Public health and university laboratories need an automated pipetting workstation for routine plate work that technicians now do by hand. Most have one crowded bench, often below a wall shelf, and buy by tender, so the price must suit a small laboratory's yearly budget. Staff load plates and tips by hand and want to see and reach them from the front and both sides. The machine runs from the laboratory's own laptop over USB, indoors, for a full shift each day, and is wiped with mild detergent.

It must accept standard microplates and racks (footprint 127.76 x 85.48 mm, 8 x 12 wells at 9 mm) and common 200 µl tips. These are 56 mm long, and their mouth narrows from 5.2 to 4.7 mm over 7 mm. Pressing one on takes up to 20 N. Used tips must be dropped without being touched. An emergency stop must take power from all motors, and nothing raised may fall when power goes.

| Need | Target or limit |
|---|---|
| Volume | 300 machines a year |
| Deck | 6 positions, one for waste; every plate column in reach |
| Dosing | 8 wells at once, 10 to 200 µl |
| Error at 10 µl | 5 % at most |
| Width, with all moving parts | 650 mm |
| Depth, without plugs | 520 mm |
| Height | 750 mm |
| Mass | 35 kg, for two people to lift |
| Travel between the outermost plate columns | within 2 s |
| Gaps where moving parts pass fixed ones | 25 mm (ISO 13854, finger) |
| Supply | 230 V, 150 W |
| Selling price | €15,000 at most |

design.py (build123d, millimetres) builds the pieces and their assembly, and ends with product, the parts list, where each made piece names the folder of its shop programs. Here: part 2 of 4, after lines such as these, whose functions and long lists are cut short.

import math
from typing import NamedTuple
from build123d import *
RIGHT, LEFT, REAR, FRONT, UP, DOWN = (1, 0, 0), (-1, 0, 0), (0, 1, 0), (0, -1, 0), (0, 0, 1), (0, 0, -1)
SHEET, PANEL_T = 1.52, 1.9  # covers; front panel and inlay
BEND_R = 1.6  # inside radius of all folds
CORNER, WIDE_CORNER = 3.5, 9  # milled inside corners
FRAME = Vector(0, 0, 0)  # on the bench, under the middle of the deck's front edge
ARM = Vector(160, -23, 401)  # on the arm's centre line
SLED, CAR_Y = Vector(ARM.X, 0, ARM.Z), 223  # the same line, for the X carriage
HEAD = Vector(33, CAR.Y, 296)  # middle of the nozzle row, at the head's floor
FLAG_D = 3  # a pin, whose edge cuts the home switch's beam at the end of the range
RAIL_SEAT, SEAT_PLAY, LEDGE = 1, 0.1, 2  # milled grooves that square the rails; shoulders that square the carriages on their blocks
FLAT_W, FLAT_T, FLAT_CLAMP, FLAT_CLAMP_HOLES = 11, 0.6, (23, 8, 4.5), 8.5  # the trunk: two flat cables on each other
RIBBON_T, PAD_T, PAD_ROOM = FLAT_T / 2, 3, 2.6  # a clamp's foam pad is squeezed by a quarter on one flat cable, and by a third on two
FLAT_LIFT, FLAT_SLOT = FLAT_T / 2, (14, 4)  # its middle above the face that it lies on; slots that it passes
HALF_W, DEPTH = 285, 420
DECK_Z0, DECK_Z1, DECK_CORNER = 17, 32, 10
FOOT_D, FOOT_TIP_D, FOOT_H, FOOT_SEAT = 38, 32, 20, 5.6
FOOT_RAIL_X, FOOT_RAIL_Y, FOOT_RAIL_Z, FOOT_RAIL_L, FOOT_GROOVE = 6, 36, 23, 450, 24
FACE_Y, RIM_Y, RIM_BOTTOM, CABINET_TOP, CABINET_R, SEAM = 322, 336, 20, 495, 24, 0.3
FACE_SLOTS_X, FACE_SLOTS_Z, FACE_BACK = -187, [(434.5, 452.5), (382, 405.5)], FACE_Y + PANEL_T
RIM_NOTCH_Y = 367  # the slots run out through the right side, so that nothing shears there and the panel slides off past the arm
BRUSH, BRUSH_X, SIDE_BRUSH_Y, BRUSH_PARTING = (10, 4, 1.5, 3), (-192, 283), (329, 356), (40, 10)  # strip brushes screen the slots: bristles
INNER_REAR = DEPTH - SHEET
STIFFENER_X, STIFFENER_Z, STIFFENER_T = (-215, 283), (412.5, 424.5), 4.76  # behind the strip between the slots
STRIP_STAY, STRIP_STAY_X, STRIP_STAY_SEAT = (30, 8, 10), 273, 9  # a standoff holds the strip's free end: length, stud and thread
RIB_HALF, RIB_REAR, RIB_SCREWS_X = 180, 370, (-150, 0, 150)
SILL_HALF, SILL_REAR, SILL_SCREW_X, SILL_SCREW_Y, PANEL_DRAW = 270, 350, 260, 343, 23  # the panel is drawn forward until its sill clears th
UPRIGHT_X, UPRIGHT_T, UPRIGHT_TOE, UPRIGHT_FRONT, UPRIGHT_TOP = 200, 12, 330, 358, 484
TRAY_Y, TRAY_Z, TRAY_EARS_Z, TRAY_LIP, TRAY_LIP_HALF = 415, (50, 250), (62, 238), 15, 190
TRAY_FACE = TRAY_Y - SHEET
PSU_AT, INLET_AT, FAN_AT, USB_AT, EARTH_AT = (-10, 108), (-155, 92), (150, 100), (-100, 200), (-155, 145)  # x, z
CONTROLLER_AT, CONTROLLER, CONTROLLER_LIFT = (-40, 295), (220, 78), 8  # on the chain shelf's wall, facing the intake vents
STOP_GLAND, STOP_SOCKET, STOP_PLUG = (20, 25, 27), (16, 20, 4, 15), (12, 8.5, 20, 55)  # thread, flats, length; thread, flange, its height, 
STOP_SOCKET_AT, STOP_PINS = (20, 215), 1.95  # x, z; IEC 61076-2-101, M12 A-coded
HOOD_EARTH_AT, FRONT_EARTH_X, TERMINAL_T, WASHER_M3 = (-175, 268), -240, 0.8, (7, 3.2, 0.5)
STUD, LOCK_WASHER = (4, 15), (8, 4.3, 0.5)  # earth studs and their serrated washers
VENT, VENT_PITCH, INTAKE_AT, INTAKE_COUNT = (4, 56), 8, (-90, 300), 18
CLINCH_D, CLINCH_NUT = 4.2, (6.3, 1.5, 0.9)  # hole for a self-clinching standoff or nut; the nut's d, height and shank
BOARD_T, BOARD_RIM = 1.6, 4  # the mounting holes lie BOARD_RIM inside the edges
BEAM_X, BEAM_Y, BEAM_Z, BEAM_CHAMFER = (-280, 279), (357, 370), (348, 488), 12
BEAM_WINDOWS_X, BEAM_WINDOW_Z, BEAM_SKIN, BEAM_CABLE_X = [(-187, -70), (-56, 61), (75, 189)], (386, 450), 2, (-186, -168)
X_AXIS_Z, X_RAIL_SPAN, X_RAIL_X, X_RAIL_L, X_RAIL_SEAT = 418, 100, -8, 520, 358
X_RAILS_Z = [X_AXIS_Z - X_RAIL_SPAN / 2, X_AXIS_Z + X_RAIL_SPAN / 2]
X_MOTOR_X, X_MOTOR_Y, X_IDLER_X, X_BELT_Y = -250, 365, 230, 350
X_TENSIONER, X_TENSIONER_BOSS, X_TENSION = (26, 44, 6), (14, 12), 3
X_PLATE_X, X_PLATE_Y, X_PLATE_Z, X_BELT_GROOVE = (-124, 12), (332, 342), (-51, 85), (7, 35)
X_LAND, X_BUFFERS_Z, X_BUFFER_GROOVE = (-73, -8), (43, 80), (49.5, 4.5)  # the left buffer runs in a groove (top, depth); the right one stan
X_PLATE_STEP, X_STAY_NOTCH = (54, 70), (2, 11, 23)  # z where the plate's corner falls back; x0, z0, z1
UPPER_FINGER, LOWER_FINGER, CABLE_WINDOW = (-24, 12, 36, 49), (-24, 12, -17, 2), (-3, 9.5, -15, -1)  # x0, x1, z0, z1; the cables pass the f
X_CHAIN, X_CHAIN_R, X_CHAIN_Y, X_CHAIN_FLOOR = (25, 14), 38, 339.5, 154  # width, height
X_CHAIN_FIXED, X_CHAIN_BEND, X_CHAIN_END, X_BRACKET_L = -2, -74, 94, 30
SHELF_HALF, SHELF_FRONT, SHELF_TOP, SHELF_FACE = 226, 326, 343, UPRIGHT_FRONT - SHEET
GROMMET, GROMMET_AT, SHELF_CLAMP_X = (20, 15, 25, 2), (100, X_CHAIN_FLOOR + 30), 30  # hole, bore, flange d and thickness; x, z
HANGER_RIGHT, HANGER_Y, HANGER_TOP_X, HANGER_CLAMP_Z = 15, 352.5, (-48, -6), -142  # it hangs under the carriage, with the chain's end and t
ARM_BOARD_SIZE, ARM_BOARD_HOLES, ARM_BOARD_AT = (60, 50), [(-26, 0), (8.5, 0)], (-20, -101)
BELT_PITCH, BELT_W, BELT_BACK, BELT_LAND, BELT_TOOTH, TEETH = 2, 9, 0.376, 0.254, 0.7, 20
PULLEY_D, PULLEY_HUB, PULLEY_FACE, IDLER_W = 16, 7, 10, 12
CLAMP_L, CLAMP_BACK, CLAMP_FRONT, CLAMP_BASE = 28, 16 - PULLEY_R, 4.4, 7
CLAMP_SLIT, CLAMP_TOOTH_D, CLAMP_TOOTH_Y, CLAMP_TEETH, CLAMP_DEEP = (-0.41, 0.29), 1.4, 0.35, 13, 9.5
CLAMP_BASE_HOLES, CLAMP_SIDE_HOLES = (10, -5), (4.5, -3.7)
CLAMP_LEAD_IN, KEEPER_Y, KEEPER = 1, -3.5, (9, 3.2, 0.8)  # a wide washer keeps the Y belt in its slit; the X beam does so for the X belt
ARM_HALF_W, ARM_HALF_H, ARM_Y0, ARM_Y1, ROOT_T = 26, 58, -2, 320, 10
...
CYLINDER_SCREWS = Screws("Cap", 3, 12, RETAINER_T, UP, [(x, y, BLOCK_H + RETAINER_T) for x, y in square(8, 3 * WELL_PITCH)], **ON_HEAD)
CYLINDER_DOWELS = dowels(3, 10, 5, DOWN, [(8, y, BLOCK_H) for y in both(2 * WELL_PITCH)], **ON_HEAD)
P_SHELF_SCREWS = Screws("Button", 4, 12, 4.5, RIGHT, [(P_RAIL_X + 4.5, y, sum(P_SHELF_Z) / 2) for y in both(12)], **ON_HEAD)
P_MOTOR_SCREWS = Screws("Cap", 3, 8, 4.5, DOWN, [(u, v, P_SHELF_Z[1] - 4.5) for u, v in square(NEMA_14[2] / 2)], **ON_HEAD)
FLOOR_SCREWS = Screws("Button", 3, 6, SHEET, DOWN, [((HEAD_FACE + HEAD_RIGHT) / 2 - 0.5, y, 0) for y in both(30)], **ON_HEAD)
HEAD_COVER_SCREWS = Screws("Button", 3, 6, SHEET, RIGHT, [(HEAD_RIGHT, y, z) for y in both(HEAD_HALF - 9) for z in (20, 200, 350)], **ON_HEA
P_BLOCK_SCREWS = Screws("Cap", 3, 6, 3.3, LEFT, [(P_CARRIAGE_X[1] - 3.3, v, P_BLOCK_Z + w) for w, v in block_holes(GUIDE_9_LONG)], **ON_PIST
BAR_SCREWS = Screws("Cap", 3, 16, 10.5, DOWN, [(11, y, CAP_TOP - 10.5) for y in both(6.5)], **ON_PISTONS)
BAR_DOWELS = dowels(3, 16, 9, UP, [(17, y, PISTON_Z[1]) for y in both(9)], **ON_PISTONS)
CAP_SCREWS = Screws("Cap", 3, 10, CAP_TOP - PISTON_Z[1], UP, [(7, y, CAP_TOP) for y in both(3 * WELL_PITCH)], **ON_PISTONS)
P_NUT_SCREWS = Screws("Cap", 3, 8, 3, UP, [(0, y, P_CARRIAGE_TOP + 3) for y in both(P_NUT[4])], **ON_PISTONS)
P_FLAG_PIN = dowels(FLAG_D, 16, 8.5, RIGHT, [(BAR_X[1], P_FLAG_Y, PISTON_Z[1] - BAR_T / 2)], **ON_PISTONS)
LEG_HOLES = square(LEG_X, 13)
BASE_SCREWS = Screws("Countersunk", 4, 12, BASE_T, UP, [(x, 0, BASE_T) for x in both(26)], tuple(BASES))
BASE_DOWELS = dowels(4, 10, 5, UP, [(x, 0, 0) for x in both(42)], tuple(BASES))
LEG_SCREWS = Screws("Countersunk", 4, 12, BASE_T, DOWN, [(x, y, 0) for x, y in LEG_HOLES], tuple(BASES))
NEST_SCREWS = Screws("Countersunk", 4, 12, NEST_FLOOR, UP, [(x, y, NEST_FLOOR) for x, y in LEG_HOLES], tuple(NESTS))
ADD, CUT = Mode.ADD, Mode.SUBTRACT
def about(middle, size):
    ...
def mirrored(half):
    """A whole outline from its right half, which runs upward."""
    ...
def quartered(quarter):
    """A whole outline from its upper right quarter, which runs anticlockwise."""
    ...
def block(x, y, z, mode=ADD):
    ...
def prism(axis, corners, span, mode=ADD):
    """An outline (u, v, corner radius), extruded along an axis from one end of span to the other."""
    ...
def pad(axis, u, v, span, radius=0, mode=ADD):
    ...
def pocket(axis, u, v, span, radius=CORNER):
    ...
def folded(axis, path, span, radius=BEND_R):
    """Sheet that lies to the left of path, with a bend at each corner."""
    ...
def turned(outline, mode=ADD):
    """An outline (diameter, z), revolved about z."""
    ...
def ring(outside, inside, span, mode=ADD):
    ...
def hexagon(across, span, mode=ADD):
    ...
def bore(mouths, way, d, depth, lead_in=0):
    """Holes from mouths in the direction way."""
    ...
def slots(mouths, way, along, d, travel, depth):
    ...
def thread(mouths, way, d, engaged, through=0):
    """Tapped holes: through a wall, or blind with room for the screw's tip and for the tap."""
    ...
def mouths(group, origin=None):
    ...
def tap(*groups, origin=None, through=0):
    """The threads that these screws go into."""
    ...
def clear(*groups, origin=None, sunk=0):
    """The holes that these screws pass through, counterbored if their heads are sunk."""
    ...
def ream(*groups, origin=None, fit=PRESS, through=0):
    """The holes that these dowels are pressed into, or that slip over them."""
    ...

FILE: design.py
def make_x_beam():
    (left, right), (bottom, top), thick = BEAM_X, BEAM_Z, BEAM_Y[1] - BEAM_Y[0]
    with BuildPart() as beam:
        prism("Y", [(left, bottom), (right, bottom), (right, top - BEAM_CHAMFER), (right - BEAM_CHAMFER, top), (left + BEAM_CHAMFER, top), (left, top - BEAM_CHAMFER)], BEAM_Y)
        for z in X_RAILS_Z:
            block(BEAM_X, (BEAM_Y[0], X_RAIL_SEAT), about(z, GUIDE_15[0] + SEAT_PLAY), CUT)
        for x, skin in zip(BEAM_WINDOWS_X, (BEAM_SKIN, BEAM_SKIN, 0)):  # the last is open, for the driver
            pocket("Y", x, BEAM_WINDOW_Z, (BEAM_Y[0] + skin, BEAM_Y[1]), WIDE_CORNER)
        pocket("Y", BEAM_CABLE_X, about(X_AXIS_Z - 8, 8), BEAM_Y)
        pocket("Y", (left - 10, X_MOTOR_X + NEMA_23[0] / 2 + 1), about(X_AXIS_Z, NEMA_23[0] + 2), (X_MOTOR_Y, BEAM_Y[1]))
        bore([(X_MOTOR_X, X_MOTOR_Y, X_AXIS_Z)], FRONT, NEMA_23[3] + 0.05, thick, 0.5)  # NEMA 23 pilot
        pocket("Y", about(X_IDLER_X, X_TENSIONER_BOSS[0] + 2 * X_TENSION), about(X_AXIS_Z, X_TENSIONER_BOSS[1] + 0.2), BEAM_Y)
        tap(X_RAIL_SCREWS, X_MOTOR_SCREWS, X_TENSION_SCREWS, through=thick)
        tap(X_SENSOR_SCREWS, RIB_SCREWS)
        thread(X_BUFFERS, REAR, BUFFER_THREAD, BUFFER_STUD)
        bore([STRIP_STAY_FOOT], FRONT, STRIP_STAY_SEAT, thick)
        thread([STRIP_STAY_FOOT], REAR, STRIP_SCREW.d, 0, thick)
        clear(BEAM_SCREWS, origin=FRAME, sunk=thick)
        ream(BEAM_DOWELS, origin=FRAME, fit=SLIP, through=thick)
    return beam.part


def make_x_tension_block():
    width, height, thick = X_TENSIONER
    with BuildPart() as tensioner:
        pad("Y", about(X_IDLER_X, width), about(X_AXIS_Z, height), (BEAM_Y[1], BEAM_Y[1] + thick), 3)
        pad("Y", about(X_IDLER_X, X_TENSIONER_BOSS[0]), about(X_AXIS_Z, X_TENSIONER_BOSS[1]), (X_BELT_Y + IDLER_W / 2, BEAM_Y[1]), 4)
        slots(X_TENSION_SCREWS.points(), FRONT, RIGHT, CLEARANCE[4], X_TENSION, thick)
        tap(X_IDLER_SCREW)
    return tensioner.part


def cabinet_outline(inset, bottom):
    return mirrored([(HALF_W - inset, bottom), (HALF_W - inset, CABINET_TOP - inset, CABINET_R - inset)])


def arch(bottom, span):
    folded("Y", [corner[:2] for corner in cabinet_outline(0, bottom)], span, CABINET_R - SHEET)


def make_front_panel():
    with BuildPart() as panel:
        prism("Y", cabinet_outline(0, DECK_Z1), (FACE_Y, FACE_BACK))
        for z in FACE_SLOTS_Z:
            pocket("Y", (FACE_SLOTS_X, HALF_W + 10), z, (FACE_Y, RIM_Y), 2)
        clear(STRIP_SCREW)
    return panel.part


def make_panel_band():
    with BuildPart() as band:
        arch(DECK_Z1, (FACE_BACK, RIM_Y - SEAM))
        block((0, HALF_W), (FACE_BACK, RIM_Y), (DECK_Z1, FACE_SLOTS_Z[0][1]), CUT)
    return band.part


def band_strip(span):  # the band's right side, below and between the slots
    with BuildPart() as strip:
        block((HALF_W - SHEET, HALF_W), (FACE_BACK, RIM_Y - SEAM), span)
    return strip.part


def make_band_leg():
    return band_strip((DECK_Z1, FACE_SLOTS_Z[1][0]))


def make_band_link():
    return band_strip((FACE_SLOTS_Z[1][1], FACE_SLOTS_Z[0][0]))


def make_panel_rib():
    with BuildPart() as rib:
        prism("Z", mirrored([(RIB_HALF, FACE_BACK), (RIB_HALF, RIB_REAR, 5)]), (BEAM_Z[1], BEAM_Z[1] + SHEET))
        clear(RIB_SCREWS)
    return rib.part


def make_panel_sill():
    span = (DECK_Z1, DECK_Z1 + SHEET)
    with BuildPart() as sill:
        prism("Z", mirrored([(SILL_HALF, FACE_BACK), (SILL_HALF, SILL_REAR, 5)]), span)
        for x in both(UPRIGHT_X):
            pocket("Z", about(x, UPRIGHT_T + 4), (UPRIGHT_TOE - 1, DEPTH), span, 1)
        clear(SILL_SCREWS, FRONT_EARTH_SCREW)
    return sill.part


def make_panel_stiffener():
    with BuildPart() as stiffener:
        pad("Y", STIFFENER_X, STIFFENER_Z, (FACE_BACK, FACE_BACK + STIFFENER_T), 2)
        clear(STRIP_SCREW)
    return stiffener.part


def make_rim():
    with BuildPart() as rim:
        arch(RIM_BOTTOM, (RIM_Y, DEPTH))
        for z in FACE_SLOTS_Z:
            pocket("X", (FACE_Y, RIM_NOTCH_Y), z, (HALF_W - SHEET, HALF_W), 2)
    return rim.part


def make_rear_panel():
    wall = (INNER_REAR, DEPTH)
    with BuildPart() as panel:
        prism("Y", cabinet_outline(SHEET, RIM_BOTTOM), wall)
        pocket("Y", about(INLET_AT[0], 2 * INLET_HOLES + 12), about(INLET_AT[1], INLET_CUT[1] + 6), wall)
        pocket("Y", about(USB_AT[0], USB_CUT[0] + 8), about(USB_AT[1], USB_CUT[1] + 8), wall, 2)
        for (x, z), count in ((FAN_AT, FAN[0] // VENT_PITCH), (INTAKE_AT, INTAKE_COUNT)):
            slots([(x + (k - (count - 1) / 2) * VENT_PITCH, DEPTH, z) for k in range(count)], FRONT, UP, VENT[0], (VENT[1] - VENT[0]) / 2, SHEET)
        bore([(STOP_SOCKET_AT[0], DEPTH, STOP_SOCKET_AT[1])], FRONT, STOP_SOCKET[1] + 4, SHEET)
        bore([(HOOD_EARTH_AT[0], DEPTH, HOOD_EARTH_AT[1])], FRONT, STUD[0], SHEET)
        clear(HOOD_SCREWS, origin=FRAME)
    return panel.part


def make_tray():
    wall, lip = (TRAY_FACE, TRAY_Y), TRAY_Y - TRAY_LIP
    with BuildPart() as tray:
        folded("X", [(lip, TRAY_Z[0]), (TRAY_Y, TRAY_Z[0]), (TRAY_Y, TRAY_Z[1]), (lip, TRAY_Z[1])], both(TRAY_LIP_HALF))
        pad("Y", both(UPRIGHT_X + 8), TRAY_EARS_Z, wall, 3)
        for (x, z), size in ((INLET_AT, INLET_CUT), (USB_AT, USB_CUT)):
            pocket("Y", about(x, size[0]), about(z, size[1]), wall, 1)
        bore([(FAN_AT[0], TRAY_Y, FAN_AT[1])], FRONT, FAN[2], SHEET)
        bore([(p.X, TRAY_Y, p.Z) for p in INLET_SCREWS.points()], FRONT, CLEARANCE[3], SHEET)
        bore([(STOP_SOCKET_AT[0], TRAY_Y, STOP_SOCKET_AT[1])], FRONT, STOP_SOCKET[0] + 0.2, SHEET)
        bore([(EARTH_AT[0], TRAY_Y, EARTH_AT[1])], FRONT, STUD[0], SHEET)
        clear(TRAY_SCREWS, PSU_SCREWS, FAN_SCREWS, USB_SCREWS, origin=FRAME)
    return tray.part


def make_chain_shelf():
    underside = X_CHAIN_FLOOR - SHEET
    with BuildPart() as shelf:
        folded("X", [(SHELF_FRONT, underside), (UPRIGHT_FRONT, underside), (UPRIGHT_FRONT, SHELF_TOP)], both(SHELF_HALF))
        bore([(p.X, SHELF_FACE, p.Z) for p in CONTROLLER_SCREWS.points()], REAR, CLINCH_D, SHEET)
        bore([(GROMMET_AT[0], SHELF_FACE, GROMMET_AT[1])], REAR, GROMMET[0], SHEET)
        bore(mouths(SHELF_FLAT_SCREWS), UP, CLINCH_D, SHEET)
        clear(SHELF_SCREWS, X_CHAIN_SCREWS, origin=FRAME)
    return shelf.part


# Arm

def make_x_carriage():
    (left, right), (bottom, top), (rib, rib_top) = X_PLATE_X, X_PLATE_Z, (CABLE_WINDOW[0], CABLE_WINDOW[3])
    thick = X_PLATE_Y[1] - X_PLATE_Y[0]
    with BuildPart() as carriage:
        prism("Y", [(left, bottom, 3), (rib, bottom, 3), (rib, rib_top, CORNER), (right, rib_top, 3), (right, X_PLATE_STEP[0], 3), (X_LAND[1], X_PLATE_STEP[1], WIDE_CORNER), (X_LAND[1], top, 1), (left, top, 3)], X_PLATE_Y)
        pocket("Y", (X_STAY_NOTCH[0], right + 10), X_STAY_NOTCH[1:], X_PLATE_Y)
        for finger in (UPPER_FINGER, LOWER_FINGER):
            pad("Y", finger[:2], finger[2:], (FINGER_Y, X_PLATE_Y[0]), 2)
        pocket("Y", CABLE_WINDOW[:2], CABLE_WINDOW[2:], (FINGER_Y, X_PLATE_Y[0]))
        block(X_PLATE_X, (X_CLAMP.Y - CLAMP_BASE, X_PLATE_Y[1]), X_BELT_GROOVE, CUT)
        pocket("Y", (left - 10, X_LAND[0]), (X_BELT_GROOVE[1] - CORNER, X_BUFFER_GROOVE[0]), (X_PLATE_Y[1] - X_BUFFER_GROOVE[1], X_PLATE_Y[1]))
        clear(X_BLOCK_SCREWS, FINGER_SCREWS, sunk=thick)
        clear(X_CLAMP_SCREWS)
        tap(HANGER_SCREWS)
        ream(FINGER_DOWELS)
        ream(X_FLAG_PIN, through=thick)
    return carriage.part


def make_belt_clamp():
    """The belt runs along x with its teeth toward +y; they lie in a row of holes beside the slit."""
    with BuildPart() as clamp:
        block(both(CLAMP_L / 2), (-CLAMP_BACK, CLAMP_FRONT), (-CLAMP_BASE, CLAMP_DEEP))
        block(both(CLAMP_L), CLAMP_SLIT, (0, CLAMP_DEEP), CUT)
        bore([((k - CLAMP_TEETH // 2) * BELT_PITCH, CLAMP_TOOTH_Y, CLAMP_DEEP) for k in range(CLAMP_TEETH)], DOWN, CLAMP_TOOTH_D, CLAMP_DEEP)
        prism("X", [(sum(CLAMP_SLIT) / 2 + y, CLAMP_DEEP + z) for y, z in ((-CLAMP_LEAD_IN, 0), (0, -CLAMP_LEAD_IN), (CLAMP_LEAD_IN, 0))], both(CLAMP_L), CUT)
        thread([(0, KEEPER_Y, CLAMP_DEEP)], DOWN, 3, KEEPER_SCREW.length - KEEPER_SCREW.grip)
        thread([(x, CLAMP_BASE_HOLES[1], -CLAMP_BASE) for x in both(CLAMP_BASE_HOLES[0])], UP, 3, X_CLAMP_SCREWS.length - X_CLAMP_SCREWS.grip)
        thread([(x, -CLAMP_BACK, CLAMP_SIDE_HOLES[1]) for x in both(CLAMP_SIDE_HOLES[0])], REAR, 3, Y_CLAMP_SCREWS.length - Y_CLAMP_SCREWS.grip)
    return clamp.part


def make_chain_hanger():
    left, top, front = X_CHAIN_END - ARM.X - X_BRACKET_L, X_PLATE_Z[0], X_CHAIN_Y - X_CHAIN[0] / 2
    with BuildPart() as hanger:
        folded("X", [(front, HANGER_BOTTOM), (HANGER_Y, HANGER_BOTTOM), (HANGER_Y, top), (X_PLATE_Y[0], top)], (left, HANGER_RIGHT))
        prism("Y", [(left, top), (left, HANGER_BOTTOM + 20), (HANGER_TOP_X[0], top - 12), (HANGER_TOP_X[0], top)], (front, HANGER_Y), CUT)
        for x, z in ((HANGER_TOP_X[1], top), (left + X_BRACKET_L, HANGER_BOTTOM)):  # the cables' ways to the board
            pocket("Y", (x, HANGER_RIGHT + 10), about(z, 12), (front, HANGER_Y), 1)
        bore([(p.X, HANGER_FACE, p.Z) for p in ARM_BOARD_SCREWS.points() + HANGER_FLAT_SCREWS.points()], REAR, CLINCH_D, SHEET)
        clear(HANGER_SCREWS, X_BRACKET_SCREWS)
    return hanger.part


def make_arm_root():
    left, end = SHEET - ARM_HALF_W, FINGER_Y - ARM.Y
    with BuildPart() as root:
        prism("Y", [(ARM_HALF_W, -ARM_INNER_H), (ARM_HALF_W, ARM_INNER_H), (left, ARM_INNER_H, 2), (left, -ARM_INNER_H, 2)], (ARM_BEAM_END, ARM_Y1))
        for finger in (UPPER_FINGER, LOWER_FINGER):
            pad("Y", finger[:2], finger[2:], (ARM_Y1, end), 2)
        for room in ROOT_POCKETS:
            pocket("Y", room[:2], room[2:], (ARM_BEAM_END, ARM_Y1 - ROOT_SKIN))
        pocket("Y", CABLE_WINDOW[:2], CABLE_WINDOW[2:], (ARM_BEAM_END, end))
        clear(ROOT_SCREWS, sunk=ROOT_T)
        tap(ARM_COVER_SIDE_SCREWS, Y_SENSOR_SCREWS, FINGER_SCREWS, origin=ARM)
        ream(FINGER_DOWELS, ROOT_DOWELS, origin=ARM, fit=SLIP)
    return root.part


def arm_section():
    """The extrusion's outline and its two hollows, as (x, z, corner radius)."""
    outer = [(RAIL_WALL[0], ARM_INNER_H), (RAIL_WALL[0], BAY_HALF, 1), (ARM_WALL, BAY_HALF, 0.4)]
    outline = [(ARM_HALF_W, -ARM_INNER_H), (ARM_HALF_W, ARM_INNER_H), *outer, *[(x, -z, *r) for x, z, *r in reversed(outer)]]
    low, high, right = BAY_HALF + WEB, ARM_INNER_H - WEB, ARM_HALF_W - WEB
    inner_node, outer_node = Vector(INNER_PORTS[1]) + Vector(PORT_WALL, PORT_WALL), Vector(OUTER_PORTS[1]) - Vector(PORT_WALL, PORT_WALL)
    dowel_node = Vector(DOWEL_PORTS[1]) + Vector(-PORT_WALL, PORT_WALL)
    hollow = [(inner_node.X, low, 1), (dowel_node.X, low, 1), (dowel_node.X, dowel_node.Y, 2), (right, dowel_node.Y, 1), (right, outer_node.Y, 1), (outer_node.X, outer_node.Y, 3), (outer_node.X, high, 1),
              (RAIL_WALL[1], high, 4), (RAIL_WALL[1], inner_node.Y, 1), (inner_node.X, inner_node.Y, 2)]
    return outline, [hollow, [(x, -z, r) for x, z, r in hollow]]

def make_arm_beam():
    """Both rail seats and both ends are milled in one clamping."""
    outline, hollows = arm_section()
    length, wall, run_out = (ARM_Y0, ARM_BEAM_END), ARM_HALF_W - ARM_WALL, ARM_BEAM_END + 10
    with BuildPart() as beam:
        prism("Y", outline, length)
        for hollow in hollows:
            prism("Y", hollow, length, CUT)
        for z in both(Y_RAIL_Z):
            block((RAIL_WALL[0], Y_RAIL_X), length, about(z, GUIDE_12[0] + SEAT_PLAY), CUT)
        pocket("X", Y_MOTOR_ROOM, (WEB - ARM_INNER_H, 0), (RAIL_WALL[0], ARM_WALL))
        block(RAIL_WALL, (Y_MOTOR_Y, run_out), Y_PLUG_Z, CUT)
        pocket("X", (FLAT_ROOM[0], run_out), about(FLAT_Z, FLAT_SLOT[0]), (ARM_WALL, FLAT_ROOM[1]))
        tap(ROOT_SCREWS, POST_SCREWS, ARM_COVER_TOP_SCREWS, ARM_COVER_BOTTOM_SCREWS)
        tap(Y_RAIL_SCREWS, through=RAIL_WALL[1] - Y_RAIL_X)
        thread(Y_BUFFERS, RIGHT, BUFFER_THREAD, 0, RAIL_WALL[1] - Y_RAIL_X)
        tap(WALL_FLAT_SCREWS, through=wall)
        ream(ROOT_DOWELS, POST_DOWELS)
        clear(Y_SHELF_SCREWS)
        slots(Y_TENSION_SCREWS.points(), LEFT, REAR, CLEARANCE[4], Y_TENSION, wall)
    return beam.part


def make_arm_cover():
    with BuildPart() as cover:
        folded("Y", [(ARM_HALF_W, ARM_HALF_H), (-ARM_HALF_W, ARM_HALF_H), (-ARM_HALF_W, -ARM_HALF_H), (ARM_HALF_W, -ARM_HALF_H)], (ARM_Y0 + 0.2, ARM_Y1 - 0.2))
        for z in both(ARM_SLOT_Z):
            pocket("X", ARM_SLOT_Y, about(z, ARM_SLOT_H), (-ARM_HALF_W, SHEET - ARM_HALF_W), 1)
        clear(ARM_COVER_TOP_SCREWS, ARM_COVER_BOTTOM_SCREWS, ARM_COVER_SIDE_SCREWS)
    return cover.part


def make_y_motor_shelf():
    half = NEMA_17[0] / 2
    with BuildPart() as shelf:
        prism("Z", [(ARM_WALL, Y_MOTOR_Y - half), (ARM_WALL, Y_MOTOR_Y + half), (-half, Y_MOTOR_Y + half, 4), (-half, Y_MOTOR_Y - half, 4)], (Y_MOTOR_Z, Y_MOTOR_Z + Y_SHELF_T))
        bore([(0, Y_MOTOR_Y, Y_MOTOR_Z)], UP, NEMA_17[3] + 0.05, Y_SHELF_T, 0.5)  # NEMA 17 pilot
        clear(Y_MOTOR_SCREWS, sunk=Y_SHELF_T)
        tap(Y_SHELF_SCREWS)
    return shelf.part


def make_y_tension_block():
    left, length, height = Y_TENSIONER
    with BuildPart() as tensioner:
        pad("Z", (left, ARM_WALL), about(Y_IDLER_Y, length), (Y_TENSIONER_TOP - height, Y_TENSIONER_TOP), 1)
        tap(Y_IDLER_SCREW, through=height)
        tap(Y_TENSION_SCREWS)
    return tensioner.part


def recess_outline(play, top=RECESS_TOP):
    half = RECESS_HALF - play
    return mirrored([(0, RECESS_TIP + 1.5 * play, RECESS_R), (half, RECESS_SHOULDER + play / 2, RECESS_R), (half, top - play, RECESS_R if top == RECESS_TOP else 0)])


def make_post():
    side = [(ARM_HALF_W, POST_BOTTOM), (ARM_HALF_W, POST_FLARE[1], 6), (POST_HALF_W, POST_FLARE[0], WIDE_CORNER), (POST_HALF_W, POST_NECK, WIDE_CORNER), (ARM_HALF_W, -ARM_HALF_H, 6), (ARM_HALF_W, ARM_HALF_H, BEND_R + SHEET)]
    with BuildPart() as post:
        prism("Y", mirrored(side), (POST_Y0, ARM_Y0))
        prism("Y", recess_outline(0), (POST_Y0, POST_Y0 + RECESS_DEEP), CUT)
        clear(POST_SCREWS, sunk=8)  # under the window and the inlay
        bore([(LAMP_AT[0], ARM_Y0, LAMP_AT[1])], FRONT, 5.1, ARM_Y0 - POST_Y0)  # 5 mm LED
        bore([(0, ARM_Y0, PUSH_OUT[1])], FRONT, PUSH_OUT[0] + 0.2, ARM_Y0 - POST_Y0)
        tap(POST_FOOT_SCREWS)
        ream(POST_DOWELS, fit=SLIP)
    return post.part


def make_status_window():
    half = RECESS_HALF - 0.2
    with BuildPart() as window:
        prism("Y", mirrored([(half, WINDOW_BOTTOM), (half, RECESS_TOP - 0.2, RECESS_R)]), (POST_Y0, POST_Y0 + RECESS_DEEP))
    return window.part


def make_post_inlay():
    with BuildPart() as inlay:
        prism("Y", recess_outline(0.2, WINDOW_BOTTOM), (POST_Y0 + RECESS_DEEP - PANEL_T, POST_Y0 + RECESS_DEEP))
    return inlay.part


def make_post_foot():
    (left, right), rear = about(POST_FOOT_X, 2 * POST_FOOT_PAD), FOOT_RAIL_Y + POST_FOOT_PAD - ARM.Y
    with BuildPart() as foot:
        prism("Z", [(left + POST_FOOT_HEEL, POST_Y0, 5), (ARM_HALF_W, POST_Y0), (ARM_HALF_W, ARM_Y0), (right + POST_FOOT_KNEE, ARM_Y0, WIDE_CORNER), (right, ARM_Y0 + POST_FOOT_KNEE, WIDE_CORNER),
                    (right, rear, 3), (left, rear, 3), (left, POST_Y0 + POST_FOOT_HEEL, 5)], (POST_BOTTOM - POST_FOOT_T, POST_BOTTOM))
        clear(POST_FOOT_SCREWS)
        clear(FOOT_BLOCK_SCREWS, origin=ARM, sunk=POST_FOOT_T)
    return foot.part


def flat_slot(mouth, depth):
    """The trunk's way out of the arm, through the upper rib and the Z plate."""
    slots([mouth], LEFT, REAR, FLAT_SLOT[1], (FLAT_SLOT[0] - FLAT_SLOT[1]) / 2, depth)


def make_y_carriage():
    (front, rear), (wing, low), face = Y_PLATE_Y, Y_WING, Y_PLATE_X[1]
    shoulder = Y_RAIL_Z - GUIDE_12_LONG[6] / 2
    with BuildPart() as carriage:
        prism("X", [(front, -Y_PLATE_HALF, 2), (rear, -Y_PLATE_HALF, 2), (rear, low, CORNER), (Y_FLAG_Y, low), (Y_FLAG_Y, low + FLAG_D), (wing, low + FLAG_D, CORNER),
                    (wing, Y_PLATE_HALF, 2), (front, Y_PLATE_HALF, 2)], Y_PLATE_X)
        for z, end in zip(both(ARM_SLOT_Z), (Y_RIB_Y[1], wing)):
            pad("X", (Y_RIB_Y[0], end), about(z, Y_RIB_H), (Z_RIGHT, Y_PLATE_X[0]), 2)
        block((face, face + LEDGE), Y_PLATE_Y, (shoulder - 3, shoulder))
        flat_slot((face, CAR_Y + FLAT_Y, ARM_SLOT_Z), face - Z_RIGHT)
        clear(Y_BLOCK_SCREWS, Y_CLAMP_SCREWS)
        tap(Y_FLAT_SCREWS, through=face - Y_PLATE_X[0])
        tap(Z_PLATE_SCREWS, origin=ARM, through=face - Z_RIGHT)
        ream(Z_PLATE_DOWELS, origin=ARM, through=face - Z_RIGHT)
    return carriage.part


# Z housing

def make_z_plate():
    thick = Z_RIGHT - Z_FACE
    with BuildPart() as plate:
        block((Z_FACE, Z_RIGHT), both(Z_INNER), (Z_BOTTOM, Z_DECK[0]))
        pocket("X", Z_WINDOW[:2], Z_WINDOW[2:], (Z_FACE, Z_RIGHT))  # for the motor's leads
        pocket("X", about(0, GUIDE_12[0] + SEAT_PLAY), about(Z_RAIL_Z, Z_RAIL_L + 2 * CORNER), (Z_FACE, Z_RAIL_X))
        flat_slot((Z_RIGHT, FLAT_Y, ARM_SLOT_Z), thick)
        clear(Z_PLATE_SCREWS, sunk=thick)
        clear(Z_FOOT_SCREWS)
        tap(Z_RAIL_SCREWS, Z_SENSOR_SCREWS, Z_FLAT_SCREWS, FIXED_RIBBON_SCREWS, through=thick)
        tap(Z_TOP_SCREWS, Z_COVER_FRONT_SCREWS, Z_COVER_REAR_SCREWS)
        thread(Z_BUFFERS, RIGHT, BUFFER_THREAD, 0, thick)
        thread(standoff_feet(Z_BOARD_SCREWS), RIGHT, 3, 0, thick)
        ream(Z_PLATE_DOWELS, fit=SLIP, through=thick)
        ream(Z_TOP_DOWELS)
    return plate.part


def standoff_feet(group):
    return [mouth - Vector(group.way) * SMALL_BOARD_LIFT for mouth in mouths(group)]


def make_z_top_plate():
    (bottom, top), half = Z_DECK, Z_INNER - 0.2
    with BuildPart() as plate:
        pad("Z", (Z_LEFT + SHEET + 0.2, Z_BAY_RIGHT - SHEET), both(half), Z_DECK, 3)
        pocket("Z", (Z_RIGHT, Z_BAY_RIGHT + 10), both(NEMA_17[0] / 2 + 0.5), (bottom, Z_MOTOR_Z))
        slots([(Z_MOTOR_X, 0, top)], DOWN, RIGHT, NEMA_17[3] + 0.1, Z_TENSION, top - bottom)  # NEMA 17 pilot
        slots(Z_MOTOR_SCREWS.points(), DOWN, RIGHT, CLEARANCE[3], Z_TENSION, top - bottom)
        bore([(Z_SCREW_X, 0, top)], DOWN, BEARING_626[1] + BEARING_FIT, top - bottom)  # two F626 bearings
        for z, way in ((bottom, UP), (top, DOWN)):
            bore([(Z_SCREW_X, 0, z)], way, F626_FLANGE[0] + 1, F626_FLANGE[1])
        clear(Z_TOP_SCREWS, sunk=top - bottom)
        tap(Z_LID_SCREWS)
        ream(Z_TOP_DOWELS, fit=SLIP, through=top - bottom)
    return plate.part


def make_z_foot():
    left, half = Z_LEFT + SHEET + 0.2, Z_INNER - 0.2
    with BuildPart() as foot:
        prism("Z", [(Z_FACE, -half), (Z_FACE, half), (left, half, 3), (left, -half, 3)], (Z_FOOT_TOP - Z_FOOT_T, Z_FOOT_TOP))
        bore([(Z_SCREW_X, 0, Z_FOOT_TOP)], DOWN, BEARING_685[1] + BEARING_FIT, BEARING_685[2], 0.4)  # 685 bearing
        bore([(Z_SCREW_X, 0, Z_FOOT_TOP)], DOWN, BEARING_685[1] - 2, Z_FOOT_T)
        tap(Z_FOOT_SCREWS)
    return foot.part


BEARING_GAP = Z_DECK[1] - Z_DECK[0] - 2 * BEARING_626[2]


def spacer(height):
    with BuildPart() as part:
        ring(*Z_SPACER[:2], (0, height))
    return part.part


def make_z_spacer():
    return spacer(Z_SPACER[2])


def make_bearing_spacer():
    """Between the inner rings, so that the nut clamps through solid steel."""
    return spacer(BEARING_GAP)


def make_z_cover():
    with BuildPart() as cover:
        folded("Z", [(Z_RIGHT, Z_HALF), (Z_LEFT, Z_HALF), (Z_LEFT, -Z_HALF), (Z_BAY_RIGHT, -Z_HALF)], (Z_BOTTOM, Z_TOP - SHEET))
        pocket("Y", (Z_RIGHT, Z_BAY_RIGHT + 10), (Z_BOTTOM - 10, Z_BAY_BOTTOM), (-Z_HALF, 0), 1)
        for side in both(1):
            pocket("X", [side * y for y in Z_SLOT_Y], Z_SLOT_Z, (Z_LEFT, Z_LEFT + SHEET), 3)
        clear(Z_COVER_FRONT_SCREWS, Z_COVER_REAR_SCREWS)
    return cover.part


def make_z_cheek():  # closes the motor bay at the rear
    with BuildPart() as cheek:
        pad("Y", (Z_RIGHT, Z_BAY_RIGHT), (Z_BAY_BOTTOM, Z_TOP - SHEET), (Z_INNER, Z_HALF))
    return cheek.part


def make_z_lid():
    """Its top lies on the cover's walls; the rest goes between them."""
    with BuildPart() as lid:
        folded("Y", [(Z_RIGHT + 0.3, Z_BAY_BOTTOM), (Z_BAY_RIGHT, Z_BAY_BOTTOM), (Z_BAY_RIGHT, Z_TOP), (Z_LEFT, Z_TOP)], both(Z_HALF))
        fillet(lid.edges().filter_by(Axis.Z).group_by(Axis.X)[0], BEND_R + SHEET)
        for side in both(1):
            edge = (side * (Z_INNER - SEAM), side * Z_HALF)
            block((Z_RIGHT, Z_BAY_RIGHT), edge, (Z_BAY_BOTTOM, Z_TOP - 2 * SHEET), CUT)
            block((Z_BAY_RIGHT - 5, Z_BAY_RIGHT), edge, (Z_BAY_BOTTOM, Z_TOP), CUT)
        clear(Z_LID_SCREWS)
    return lid.part


def make_z_carriage():
    front, (inner, outer), (reach, thick), top = Z_CARRIAGE_BACK - Z_CARRIAGE_T, Z_RIB_Y, Z_BRIDGE, Z_CARRIAGE_Z[1]
    (fin, fin_rear, fin_top), (tab, tab_front, tab_rear, tab_bottom, tab_top) = Z_FIN, Z_TAB
    with BuildPart() as carriage:
        prism("X", [(-Z_CARRIAGE_HALF, Z_CARRIAGE_Z[0], 3), (outer, Z_CARRIAGE_Z[0]), (outer, top), (-Z_CARRIAGE_HALF, top, 3)], (front, Z_CARRIAGE_BACK))
        prism("X", mirrored([(inner, top - thick, 5), (inner, Z_RIB_Z[0]), (outer, Z_RIB_Z[0]), (outer, top)]), (reach, front))
        block((Z_CARRIAGE_BACK, Z_CARRIAGE_BACK + LEDGE), (GUIDE_12[6] / 2, GUIDE_12[6] / 2 + 3), Z_CARRIAGE_Z)
        for side in both(1):
            block((Z_RIB_END, reach), (side * inner, side * outer), Z_RIB_Z)
        prism("X", [(inner, Z_RIB_Z[0]), (fin_rear, Z_RIB_Z[0], 3), (fin_rear, fin_top, 3), (outer, fin_top, Z_FIN_R), (outer, Z_RIB_Z[1]), (inner, Z_RIB_Z[1])], (RIBBON_X - RIBBON_T - fin, RIBBON_X - RIBBON_T))
        prism("X", [(outer, Z_RIB_Z[1]), (outer, tab_bottom, Z_FIN_R), (tab_rear, tab_bottom, 1), (tab_rear, tab_top, 1), (tab_front, tab_top, 1), (tab_front, top, Z_FIN_R), (0, top), (0, Z_RIB_Z[1])],
              (RIBBON_X, RIBBON_X + tab))
        bore([(Z_SCREW_X, 0, top)], DOWN, Z_NUT[0] + 0.2, thick, 0.4)
        tap(MOVING_RIBBON_SCREWS)
        clear(Z_BLOCK_SCREWS, sunk=Z_CARRIAGE_T)
        tap(Z_NUT_SCREWS, through=thick)
        tap(HEAD_SCREWS)
        ream(HEAD_DOWELS)
        ream(Z_FLAG_PIN, through=Z_CARRIAGE_T)
    return carriage.part


# Head

def make_head_plate():
    thick = HEAD_RIGHT - HEAD_FACE
    with BuildPart() as plate:
        block((HEAD_FACE, HEAD_RIGHT), both(HEAD_PLATE_HALF), (SHEET, HEAD_PLATE_TOP))
        for side in both(1):  # the cover's lips lie flush
            block((HEAD_RIGHT - SHEET, HEAD_RIGHT), (side * (HEAD_HALF - HEAD_LIP - SEAM), side * HEAD_HALF), (0, HEAD_TOP), CUT)
        for room in HEAD_POCKETS:
            pocket("X", room[:2], room[2:], (HEAD_FACE, HEAD_RIGHT - 2), WIDE_CORNER)
        block((HEAD_FACE, HEAD_FACE + REGISTER), both(HEAD_HALF), (BLOCK_H - 0.3, BLOCK_H + RETAINER_T), CUT)  # the upper shoulder squares the retainer and takes the force that seats the tips
        pocket("X", about(0, GUIDE_9_LONG[0] + SEAT_PLAY), about(P_RAIL_Z, P_RAIL_L + 2 * CORNER), (HEAD_FACE, P_RAIL_X))
        pocket("X", about(0, 2 * P_SHELF_HALF + SEAT_PLAY), (P_SHELF_Z[0] - CORNER, HEAD_POCKETS[1][3]), (HEAD_FACE, P_RAIL_X))  # centres the motor's shelf on the rail
        slots(mouths(RETAINER_DOWEL), RIGHT, UP, RETAINER_DOWEL.d + SLIP, 0.5, thick)
        bore([(HEAD_FACE, *HEAD_CABLE_AT)], RIGHT, CABLE_BUSH[0], thick)
        clear(HEAD_SCREWS, RETAINER_SCREWS, P_SHELF_SCREWS, origin=HEAD, sunk=thick)
        tap(P_RAIL_SCREWS, P_SENSOR_SCREWS, HEAD_COVER_SCREWS, through=thick)
        tap(FLOOR_SCREWS)
        thread(standoff_feet(HEAD_BOARD_SCREWS), RIGHT, 3, 0, thick)
        ream(HEAD_DOWELS, origin=HEAD, fit=SLIP, through=thick)
    return plate.part


def channels(z):
    return [(0, y, z) for y in CHANNELS_Y]


def rods(z):
    return [(0, y, z) for y in both(ROD_Y)]


def make_retainer():
    top = BLOCK_H + RETAINER_T
    with BuildPart() as retainer:
        pad("Z", (-BLOCK_HALF[0], HEAD_FACE + REGISTER), both(BLOCK_HALF[1]), (BLOCK_H, top), 2)
        bore(channels(top), DOWN, PISTON_D + 0.4, RETAINER_T, 0.5)
        bore(rods(top), DOWN, SPRING[0] + 0.5, RETAINER_T)
        clear(CYLINDER_SCREWS)
        tap(RETAINER_SCREWS)
        ream(CYLINDER_DOWELS, through=RETAINER_T)
        ream(RETAINER_DOWEL)
    return retainer.part


def make_cylinder_block():
    with BuildPart() as cylinders:
        pad("Z", both(BLOCK_HALF[0]), both(BLOCK_HALF[1]), (0, BLOCK_H), 2)
        for side in both(1):  # the head's floor bears here
            block((side * (BLOCK_HALF[0] - FLOOR_LEDGE), side * BLOCK_HALF[0]), both(BLOCK_HALF[1]), (0, SHEET), CUT)
        bore(channels(BLOCK_H), DOWN, *PISTON_GUIDE)
        bore(channels(BLOCK_H), DOWN, *SEAL_GLAND, SEAL_LEAD_IN)
        bore(channels(0), UP, CYLINDER_D, BLOCK_H - PISTON_GUIDE[1])
        bore(channels(0), UP, NOZZLE_D + 0.03, NOZZLE_SEAT, 0.5)
        bore(channels(0), UP, 4, NOZZLE_SEAT + NOZZLE_THREAD + 1.5)  # M4
        bore(rods(0), UP, ROD_D + 0.2, BLOCK_H, 0.4)
        bore(rods(BLOCK_H), DOWN, ROD_D + 0.5, BLOCK_H - ROD_GUIDE)  # the rods are guided in the lower half
        bore(mouths(CYLINDER_SCREWS), DOWN, INSERT[0] + PRESS, INSERT[1] + 1.5)
        ream(CYLINDER_DOWELS, fit=SLIP)
    return cylinders.part


def piston_outline():
    length = PISTON_Z[1] - PISTON_Z[0]
    low, high = length - PISTON_HEAD - CLIP_GROOVE, length - PISTON_HEAD
    return [(0, 0), (PISTON_D - 0.8, 0), (PISTON_D, 1.5), (PISTON_D, low), (PISTON_CLIP[1], low), (PISTON_CLIP[1], high), (PISTON_D, high), (PISTON_D, length - 0.3), (PISTON_D - 0.6, length), (0, length)]


def make_piston():
    with BuildPart() as piston:
        turned(piston_outline())
    return piston.part


def make_piston_bar():
    top = PISTON_Z[1]
    with BuildPart() as bar:
        pad("Z", BAR_X, both(BAR_HALF), (top - BAR_T, top), 2)
        bore(channels(top), DOWN, PISTON_D + 2 * PISTON_FLOAT, BAR_T)
        bore(channels(top), DOWN, PISTON_CLIP[0] + 1, top - PISTON_CLIP_Z + CUSHION)
        clear(BAR_SCREWS, sunk=BAR_T)
        tap(CAP_SCREWS, through=BAR_T)
        ream(BAR_DOWELS, through=BAR_T)
        ream(P_FLAG_PIN)
    return bar.part


def make_piston_cap():
    with BuildPart() as cap:
        pad("Z", BAR_X, both(CAP_HALF), (PISTON_Z[1], CAP_TOP), 2)
        clear(BAR_SCREWS, CAP_SCREWS)
        bore(mouths(BAR_DOWELS), UP, CLEARANCE[3], CAP_TOP - PISTON_Z[1])
    return cap.part


def make_piston_carriage():
    (left, right), bottom, top = P_CARRIAGE_X, CAP_TOP, P_CARRIAGE_TOP
    spine = right - P_SPINE
    with BuildPart() as carriage:
        prism("Y", [(6, bottom), (right, bottom), (right, top), (left, top), (left, top - P_ARM_T), (spine, top - P_ARM_T, CORNER), (spine, bottom + P_ARM_T, CORNER), (6, bottom + P_ARM_T)], both(P_CARRIAGE_HALF))
        block((right, right + LEDGE), (GUIDE_9_LONG[6] / 2, P_CARRIAGE_HALF), (bottom, top))
        bore([(0, 0, top)], DOWN, P_NUT[0] + 0.2, P_ARM_T, 0.4)
        bore([(p.X, p.Y, bottom) for p in BAR_DOWELS.points()], UP, BAR_DOWELS.d + SLIP, PISTON_Z[1] + BAR_DOWELS.grip + 1.5 - bottom, 0.3)
        clear(P_BLOCK_SCREWS, sunk=P_SPINE)
        tap(BAR_SCREWS, P_NUT_SCREWS, through=P_ARM_T)
    return carriage.part


def make_p_motor_shelf():
    thick = P_SHELF_Z[1] - P_SHELF_Z[0]
    with BuildPart() as shelf:
        prism("Z", [(P_RAIL_X, -P_SHELF_HALF), (P_RAIL_X, P_SHELF_HALF), (-P_SHELF_HALF, P_SHELF_HALF, 4), (-P_SHELF_HALF, -P_SHELF_HALF, 4)], P_SHELF_Z)
        bore([(0, 0, P_SHELF_Z[1])], DOWN, NEMA_14[3] + 0.05, thick, 0.5)  # NEMA 14 pilot
        clear(P_MOTOR_SCREWS, sunk=thick)
        tap(P_SHELF_SCREWS)
    return shelf.part


def nozzle_cone(z):
    return TIP_MOUTH - TIP_PLAY + (z - TIP_TOP) * (TIP_MOUTH - TIP_THROAT) / TIP_GRIP, z


def nozzle_outline():
    top, end = NOZZLE_SEAT + NOZZLE_THREAD, TIP_TOP - TIP_GRIP
    return [(NOZZLE_BORE, end), (TIP_THROAT - 0.8, end), nozzle_cone(end + 1), nozzle_cone(TIP_TOP + TIP_SPARE), (NOZZLE_D, TIP_TOP + TIP_SPARE + 1), (NOZZLE_D, NOZZLE_SEAT - 0.7),
            (NOZZLE_D - 0.4, NOZZLE_SEAT), (4, NOZZLE_SEAT), (4, top - 0.4), (3.2, top), (NOZZLE_BORE, top)]


def nozzle_grooves():
    """Root and span of the thread's relief, the groove for the seal in the block, and those for the tip's seals."""
    root, start, width = NOZZLE_GROOVE
    return [(3.1, (NOZZLE_SEAT, NOZZLE_SEAT + NOZZLE_RELIEF)), (root, (start, start + width)), *[(d, about(z, TIP_GROOVE)) for d, z in TIP_SEALS]]


def key_socket(z, way):
    bore([(0, 0, z)], way, KEY_SOCKET[0], KEY_PILOT)
    hexagon(KEY_SOCKET[0], sorted((z, z + way[2] * KEY_SOCKET[1])), CUT)


def make_nozzle():
    with BuildPart() as nozzle:
        turned(nozzle_outline())
        for root, span in nozzle_grooves():
            ring(NOZZLE_D + 1, root, span, CUT)
        key_socket(TIP_TOP - TIP_GRIP, UP)
    return nozzle.part


def sleeve_top(y):
    """The middle sleeves stand lower, and strip their tips first."""
    return -EJECTOR_T - EJECTOR_STEP * (abs(y) < 2 * WELL_PITCH)

def make_ejector_plate():
    with BuildPart() as plate:
        pad("Z", both(EJECTOR_HALF[0]), both(EJECTOR_HALF[1]), (-EJECTOR_T, 0), 3)
        block(both(EJECTOR_HALF[0]), both(2 * WELL_PITCH), (sleeve_top(0), 0))
        bore(channels(0), DOWN, SPIGOT_HOLE, EJECTOR_T + EJECTOR_STEP)
        for y in CHANNELS_Y:
            bore([(0, y, 0)], DOWN, BEAD_ROOM, -sleeve_top(y) - BEAD_Z + 0.05)
        thread(rods(0), DOWN, 3, 0, EJECTOR_T)
    return plate.part


def sleeve_outline():
    return [(SLEEVE_BORE, -SLEEVE_L), (SLEEVE_D - 0.6, -SLEEVE_L), (SLEEVE_D, 0.3 - SLEEVE_L), (SLEEVE_D, -COLLAR_L - 1), (COLLAR_D, -COLLAR_L), (COLLAR_D, 0), (SPIGOT_D, 0), (SPIGOT_D, BEAD_Z),
            (BEAD_D, BEAD_Z), (BEAD_D, BEAD_Z + 0.2), (SPIGOT_D - 0.3, SPIGOT_L), (SLEEVE_BORE, SPIGOT_L)]


def make_ejector_sleeve():
    with BuildPart() as sleeve:
        turned(sleeve_outline())
    return sleeve.part


def rod_outline():
    clip = (ROD_CLIP_Z, ROD_CLIP_Z + CLIP_GROOVE)  # groove for a DIN 6799 clip 3.2
    return [(0, -EJECTOR_T), (2.4, -EJECTOR_T), (3, 0.3 - EJECTOR_T), (3, -ROD_RELIEF), (2.3, -ROD_RELIEF), (2.3, 0), (ROD_D, 0), (ROD_D, clip[0]), (ROD_CLIP[1], clip[0]), (ROD_CLIP[1], clip[1]), (ROD_D, clip[1]),
            (ROD_D, ROD_TOP - 0.3), (ROD_D - 0.6, ROD_TOP), (0, ROD_TOP)]


def make_ejector_rod():
    with BuildPart() as rod:
        turned(rod_outline())
        key_socket(ROD_TOP, DOWN)
    return rod.part


def make_ejector_spring():  # as fitted
    outside, wire, _ = SPRING
    with BuildPart() as spring:
        ring(outside, outside - 2 * wire, (0, ROD_CLIP_Z - SPRING_SEAT))
    return spring.part


def head_path():
    """The outside of the head cover, from lip to lip."""
    corner = HEAD_LEFT + HEAD_CHAMFER * math.tan(math.radians(HEAD_CHAMFER_ANGLE))
    return [(HEAD_RIGHT, HEAD_HALF - HEAD_LIP), (HEAD_RIGHT, HEAD_HALF), (HEAD_LEFT, HEAD_HALF), (HEAD_LEFT, HEAD_CHAMFER - HEAD_HALF), (corner, -HEAD_HALF), (HEAD_RIGHT, -HEAD_HALF),
            (HEAD_RIGHT, HEAD_LIP - HEAD_HALF)]


LID_ANGLE = math.degrees(math.atan(HEAD_SLOPE / (HEAD_RIGHT - HEAD_LEFT)))
LID_PLACE = Location((HEAD_LEFT, 0, HEAD_TOP - SHEET), (0, LID_ANGLE, 0))


def make_head_cover():
    with BuildPart() as cover:
        folded("Z", head_path(), (0, HEAD_TOP))
        split(bisect_by=Plane(LID_PLACE), keep=Keep.BOTTOM)
        clear(HEAD_COVER_SCREWS)
    return cover.part


def make_head_lid():
    with BuildPart() as lid:
        prism("Z", [((x - HEAD_LEFT) / math.cos(math.radians(LID_ANGLE)), y, BEND_R + SHEET) for x, y in head_path()[1:-1]], (0, SHEET))
    return lid.part


def make_head_floor():
    gap = SHEET + SEAM
    front = [(HEAD_RIGHT, HEAD_LIP + SEAM - HEAD_HALF), (HEAD_RIGHT - gap, HEAD_LIP + SEAM - HEAD_HALF), (HEAD_RIGHT - gap, gap - HEAD_HALF, 2)]
    left = [(x + gap * a, y + gap * b, 2) for (x, y), (a, b) in zip(head_path()[4:1:-1], ((0.6, 1), (1, 0.3), (1, -1)))]
    with BuildPart() as floor:
        prism("Z", front + left + [(x, -y, *r) for x, y, *r in reversed(front)], (0, SHEET))
        pocket("Z", both(BLOCK_HALF[0] - FLOOR_LEDGE + SEAM), both(BLOCK_HALF[1] + SEAM), (0, SHEET), 0.5)
        clear(FLOOR_SCREWS)
    return floor.part


# Stands and bin

def stand_outline():
    x, y = STAND[0] / 2, STAND[1] / 2
    return quartered([(x, y, STAND_R), (WAIST_HALF + WAIST_DEEP, y, 2), (WAIST_HALF, y - WAIST_DEEP, WIDE_CORNER)])


def make_stand_base():
    with BuildPart() as base:
        prism("Z", stand_outline(), (0, BASE_T))
        pocket("Z", both(BASE_WINDOW[0] / 2), both(BASE_WINDOW[1] / 2), (0, BASE_T), WIDE_CORNER)
        clear(BASE_SCREWS, LEG_SCREWS)
        ream(BASE_DOWELS, fit=SLIP, through=BASE_T)
    return base.part


def leg(height):
    with BuildPart() as part:
        prism("X", mirrored([(LEG_HALF, 0), (LEG_HALF, LEG_FLANGE), (LEG_WAIST, LEG_FLANGE + LEG_SLOPE, CORNER), (LEG_WAIST, height - LEG_FLANGE - LEG_SLOPE, CORNER), (LEG_HALF, height - LEG_FLANGE), (LEG_HALF, height)]), both(LEG_T / 2))
        bore([(LEG_T / 2, y, LEG_EYES[2]) for y in both(LEG_EYES[1])], LEFT, LEG_EYES[0], LEG_T)
        for z, way in ((0, UP), (height, DOWN)):
            thread([(0, y, z) for x, y in LEG_HOLES if x > 0], way, LEG_SCREWS.d, LEG_SCREWS.length - LEG_SCREWS.grip)
    return part.part


def make_low_leg():
    return leg(LOW)


def make_middle_leg():
    return leg(MIDDLE)


def make_tall_leg():
    return leg(TALL)


def make_nest():
    x, y = NEST_POCKET[0] / 2, NEST_POCKET[1] / 2  # ANSI/SLAS 1-2004 footprint, with play
    lugs = (NEST_FLOOR, NEST_T)
    with BuildPart() as nest:
        prism("Z", stand_outline(), (0, NEST_T))
        pocket("Z", both(x), both(y), lugs)
        chamfer(nest.faces().sort_by(Axis.Z)[-1].inner_wires()[0].edges(), LEAD_IN)
        block(both(WAIST_HALF + WAIST_DEEP + 1), both(STAND[1]), lugs, CUT)
        bore([(u, v, NEST_T) for u, v in square(x - NEST_RELIEF[1], y - NEST_RELIEF[1])], DOWN, NEST_RELIEF[0], NEST_T - NEST_FLOOR)
        pocket("Z", both(NEST_WINDOW[0] / 2), both(NEST_WINDOW[1] / 2), (0, NEST_T), WIDE_CORNER)
        clear(NEST_SCREWS)
    return nest.part


def make_plate_riser():
    with BuildPart() as riser:
        pad("Z", both(PLATE[0] / 2), both(PLATE[1] / 2), (0, RISER_T), PLATE_R)  # ANSI/SLAS 1-2004 footprint
    return riser.part


def make_bin_floor():
    with BuildPart() as floor:
        block(both(BIN[0] / 2), both(BIN[1] / 2), (0, BIN_FLOOR))
    return floor.part


def make_bin_side():
    with BuildPart() as side:
        block(both(BIN[0] / 2), both(BIN_WALL / 2), (BIN_FLOOR, BIN[2]))
    return side.part


def bin_end(holes):
    with BuildPart() as end:
        block(both(BIN_WALL / 2), both(BIN[1] / 2 - BIN_WALL), (BIN_FLOOR, BIN[2]))
        if holes:
            with Locations(Plane.YZ):
                with Locations(BIN_HOLES_AT):
                    with GridLocations(*holes):
                        Cylinder(BIN_HOLE_D / 2, BIN_WALL, mode=CUT)
                    with Locations((0, BIN_TOP_HOLE)):
                        Cylinder(BIN_HOLE_D / 2, BIN_WALL, mode=CUT)
    return end.part


def make_bin_end():
    return bin_end(None)


def make_bin_vented_end():
    return bin_end(BIN_HOLES)


# Boards, with the component side toward +z

def board(size, holes=None):
    with BuildPart() as laminate:
        pad("Z", both(size[0] / 2), both(size[1] / 2), (0, BOARD_T), 2)
        bore([(u, v, 0) for u, v in holes or board_holes(size)], UP, 3.2, BOARD_T)
    return laminate.part


def make_controller():
    return board(CONTROLLER)


def make_arm_board():
    return board(ARM_BOARD_SIZE, ARM_BOARD_HOLES)


def make_z_board():
    return board(Z_BOARD_SIZE, Z_BOARD_HOLES)


def make_head_board():
    return board(SMALL_BOARD)


# Bought: fasteners

def make_fastener(head, d, length):
    """The head bears on z = 0 and the shank points down; a dowel stands on z = 0."""
    with BuildPart() as fastener:
        tip = [(0, -length), (0.8 * d, -length), (d, 0.1 * d - length)]
        if head == "Dowel":
            turned([(across, z + length) for across, z in tip + [(d, -0.1 * d), (0.8 * d, 0), (0, 0)]])
        elif head == "Cap":
            turned(tip + [(d, 0), (CAP_HEAD[d], 0), (CAP_HEAD[d], 0.9 * d), (CAP_HEAD[d] - 0.2 * d, d), (0, d)])
            hexagon(KEY[d], (0.4 * d, d), CUT)
        elif head == "Button":
            turned(tip + [(d, 0), (1.9 * d, 0), (1.9 * d, 0.55 * d), (0, 0.55 * d)])
            fillet(fastener.edges().filter_by(GeomType.CIRCLE).sort_by(Axis.Z)[-1], 0.5 * d)
            hexagon(KEY[d] - 0.5, (0.2 * d, d), CUT)
        elif head == "Countersunk":
            turned(tip + [(d, -0.62 * d), (2.24 * d, 0), (0, 0)])
            hexagon(KEY[d] - 0.5, (-0.4 * d, 0), CUT)
        else:  # set screw
            turned(tip + [(d, 0), (0, 0)])
            hexagon(d / 2, (-2, 0), CUT)
    return fastener.part


def make_nut(d):
    with BuildPart() as nut:
        hexagon(NUT[d][0], (0, NUT[d][1]))
        bore([(0, 0, 0)], UP, d, NUT[d][1])
    return nut.part


def make_ring(outside, inside, height):
    """Bearing rings, washers, and clinch studs and standoffs."""
    with BuildPart() as part:
        ring(outside, inside, (0, height))
    return part.part


def make_insert():
    with BuildPart() as insert:
        ring(INSERT[0], 3, (-INSERT[1], 0))
    return insert.part


def make_flanged_ring():
    with BuildPart() as part:
        ring(BEARING_626[1], BEARING_626[3] + 0.1, (0, BEARING_626[2]))
        ring(F626_FLANGE[0], BEARING_626[1], (0, F626_FLANGE[1]))
    return part.part


def make_cable_bush():
    (hole, inside, flange, thick), length = CABLE_BUSH, HEAD_RIGHT - HEAD_FACE
    with BuildPart() as bush:
        turned([(inside, -thick), (flange, -thick), (flange, 0), (hole, 0), (hole, length), (hole + 0.6, length), (hole - 0.4, length + 0.8), (inside, length + 0.8)])
    return bush.part


def make_grommet():
    hole, inside, flange, thick = GROMMET
    with BuildPart() as grommet:
        ring(flange, inside, (-SHEET - thick, thick))
        ring(flange, hole, (-SHEET, 0), CUT)
    return grommet.part


def make_hex_standoff(d, length, stud, depth):
    with BuildPart() as standoff:
        hexagon(NUT[d][0], (0, length))
        ring(d, 0, (-stud, 0))
        bore([(0, 0, length)], DOWN, d, depth)
    return standoff.part


def make_clip(outside, groove):
    with BuildPart() as clip:
        ring(outside, groove, (0, CLIP_T))
        block((0, outside), both(0.44 * groove), (0, CLIP_T), CUT)
    return clip.part


def make_flat_clamp():
    length, width, height = FLAT_CLAMP
    with BuildPart() as clamp:
        pad("Z", both(length / 2), both(width / 2), (0, height), 2)
        block(about(0, FLAT_W + 0.4), both(width), (0, PAD_ROOM), CUT)
        bore([(x, 0, 0) for x in both(FLAT_CLAMP_HOLES)], UP, 3.2, height)
    return clamp.part


def make_clamp_pad():  # at its free thickness
    with BuildPart() as foam:
        block(both(FLAT_W / 2), both(FLAT_CLAMP[1] / 2), (0, PAD_T))
    return foam.part


def make_brush(span, fingers=None):  # its bristles as one sheet
    """It runs along x. The middle of the slot is y = 0; the bristles part round the carriage's fingers."""
    bristles, back, thick, tips = BRUSH
    with BuildPart() as brush:
        block(span, (tips, tips + bristles + back), both(thick / 2))
        if fingers:
            block(about(fingers, BRUSH_PARTING[0]), (0, BRUSH_PARTING[1]), both(thick), CUT)
    return brush.part


def make_clinch_nut():
    with BuildPart() as nut:
        turned([(3, -CLINCH_NUT[2]), (CLINCH_D, -CLINCH_NUT[2]), (CLINCH_D, 0), (CLINCH_NUT[0], 0), CLINCH_NUT[:2], (3, CLINCH_NUT[1])])
    return nut.part


def make_bin_pin():
    (d, straight, tip, height), (shank, length) = BIN_PIN, BIN_PIN_SHANK
    with BuildPart() as pin:
        turned([(0, -length), (shank - 0.8, -length), (shank, 0.4 - length), (shank, 0), (d, 0), (d, straight), (tip, height), (0, height)])
    return pin.part


def make_o_ring(inside, cord):
    with BuildPart() as seal:
        Torus((inside + cord) / 2, cord / 2)
    return seal.part


def make_ring_terminal():
    with BuildPart() as terminal:
        ring(8, 4.3, (0, TERMINAL_T))
        block((3, 14), both(2), (0, TERMINAL_T))
        block((8, 14), both(2), (0, 3.6))
    return terminal.part


def make_foot():
    with BuildPart() as foot:
        seat = FOOT_H - FOOT_SEAT
        turned([(13, 0), (FOOT_TIP_D, 0), (FOOT_D, FOOT_H), (6.4, FOOT_H), (6.4, seat + 1), (14.6, seat + 1), (14.6, seat), (13, seat)])
        fillet(foot.edges().filter_by(GeomType.CIRCLE).group_by(Axis.Z)[0].sort_by(SortBy.RADIUS)[-1], 2)
    return foot.part


def make_buffer():  # steel core and tyre as one piece
    with BuildPart() as buffer:
        turned([(0, -BUFFER_STUD), (BUFFER_THREAD, -BUFFER_STUD), (BUFFER_THREAD, 0), (BUFFER_D, 0), (BUFFER_D, BUFFER_L - 0.5), (BUFFER_D - 1, BUFFER_L), (0, BUFFER_L)])
        hexagon(KEY[4], (BUFFER_L - 3, BUFFER_L), CUT)
    return buffer.part
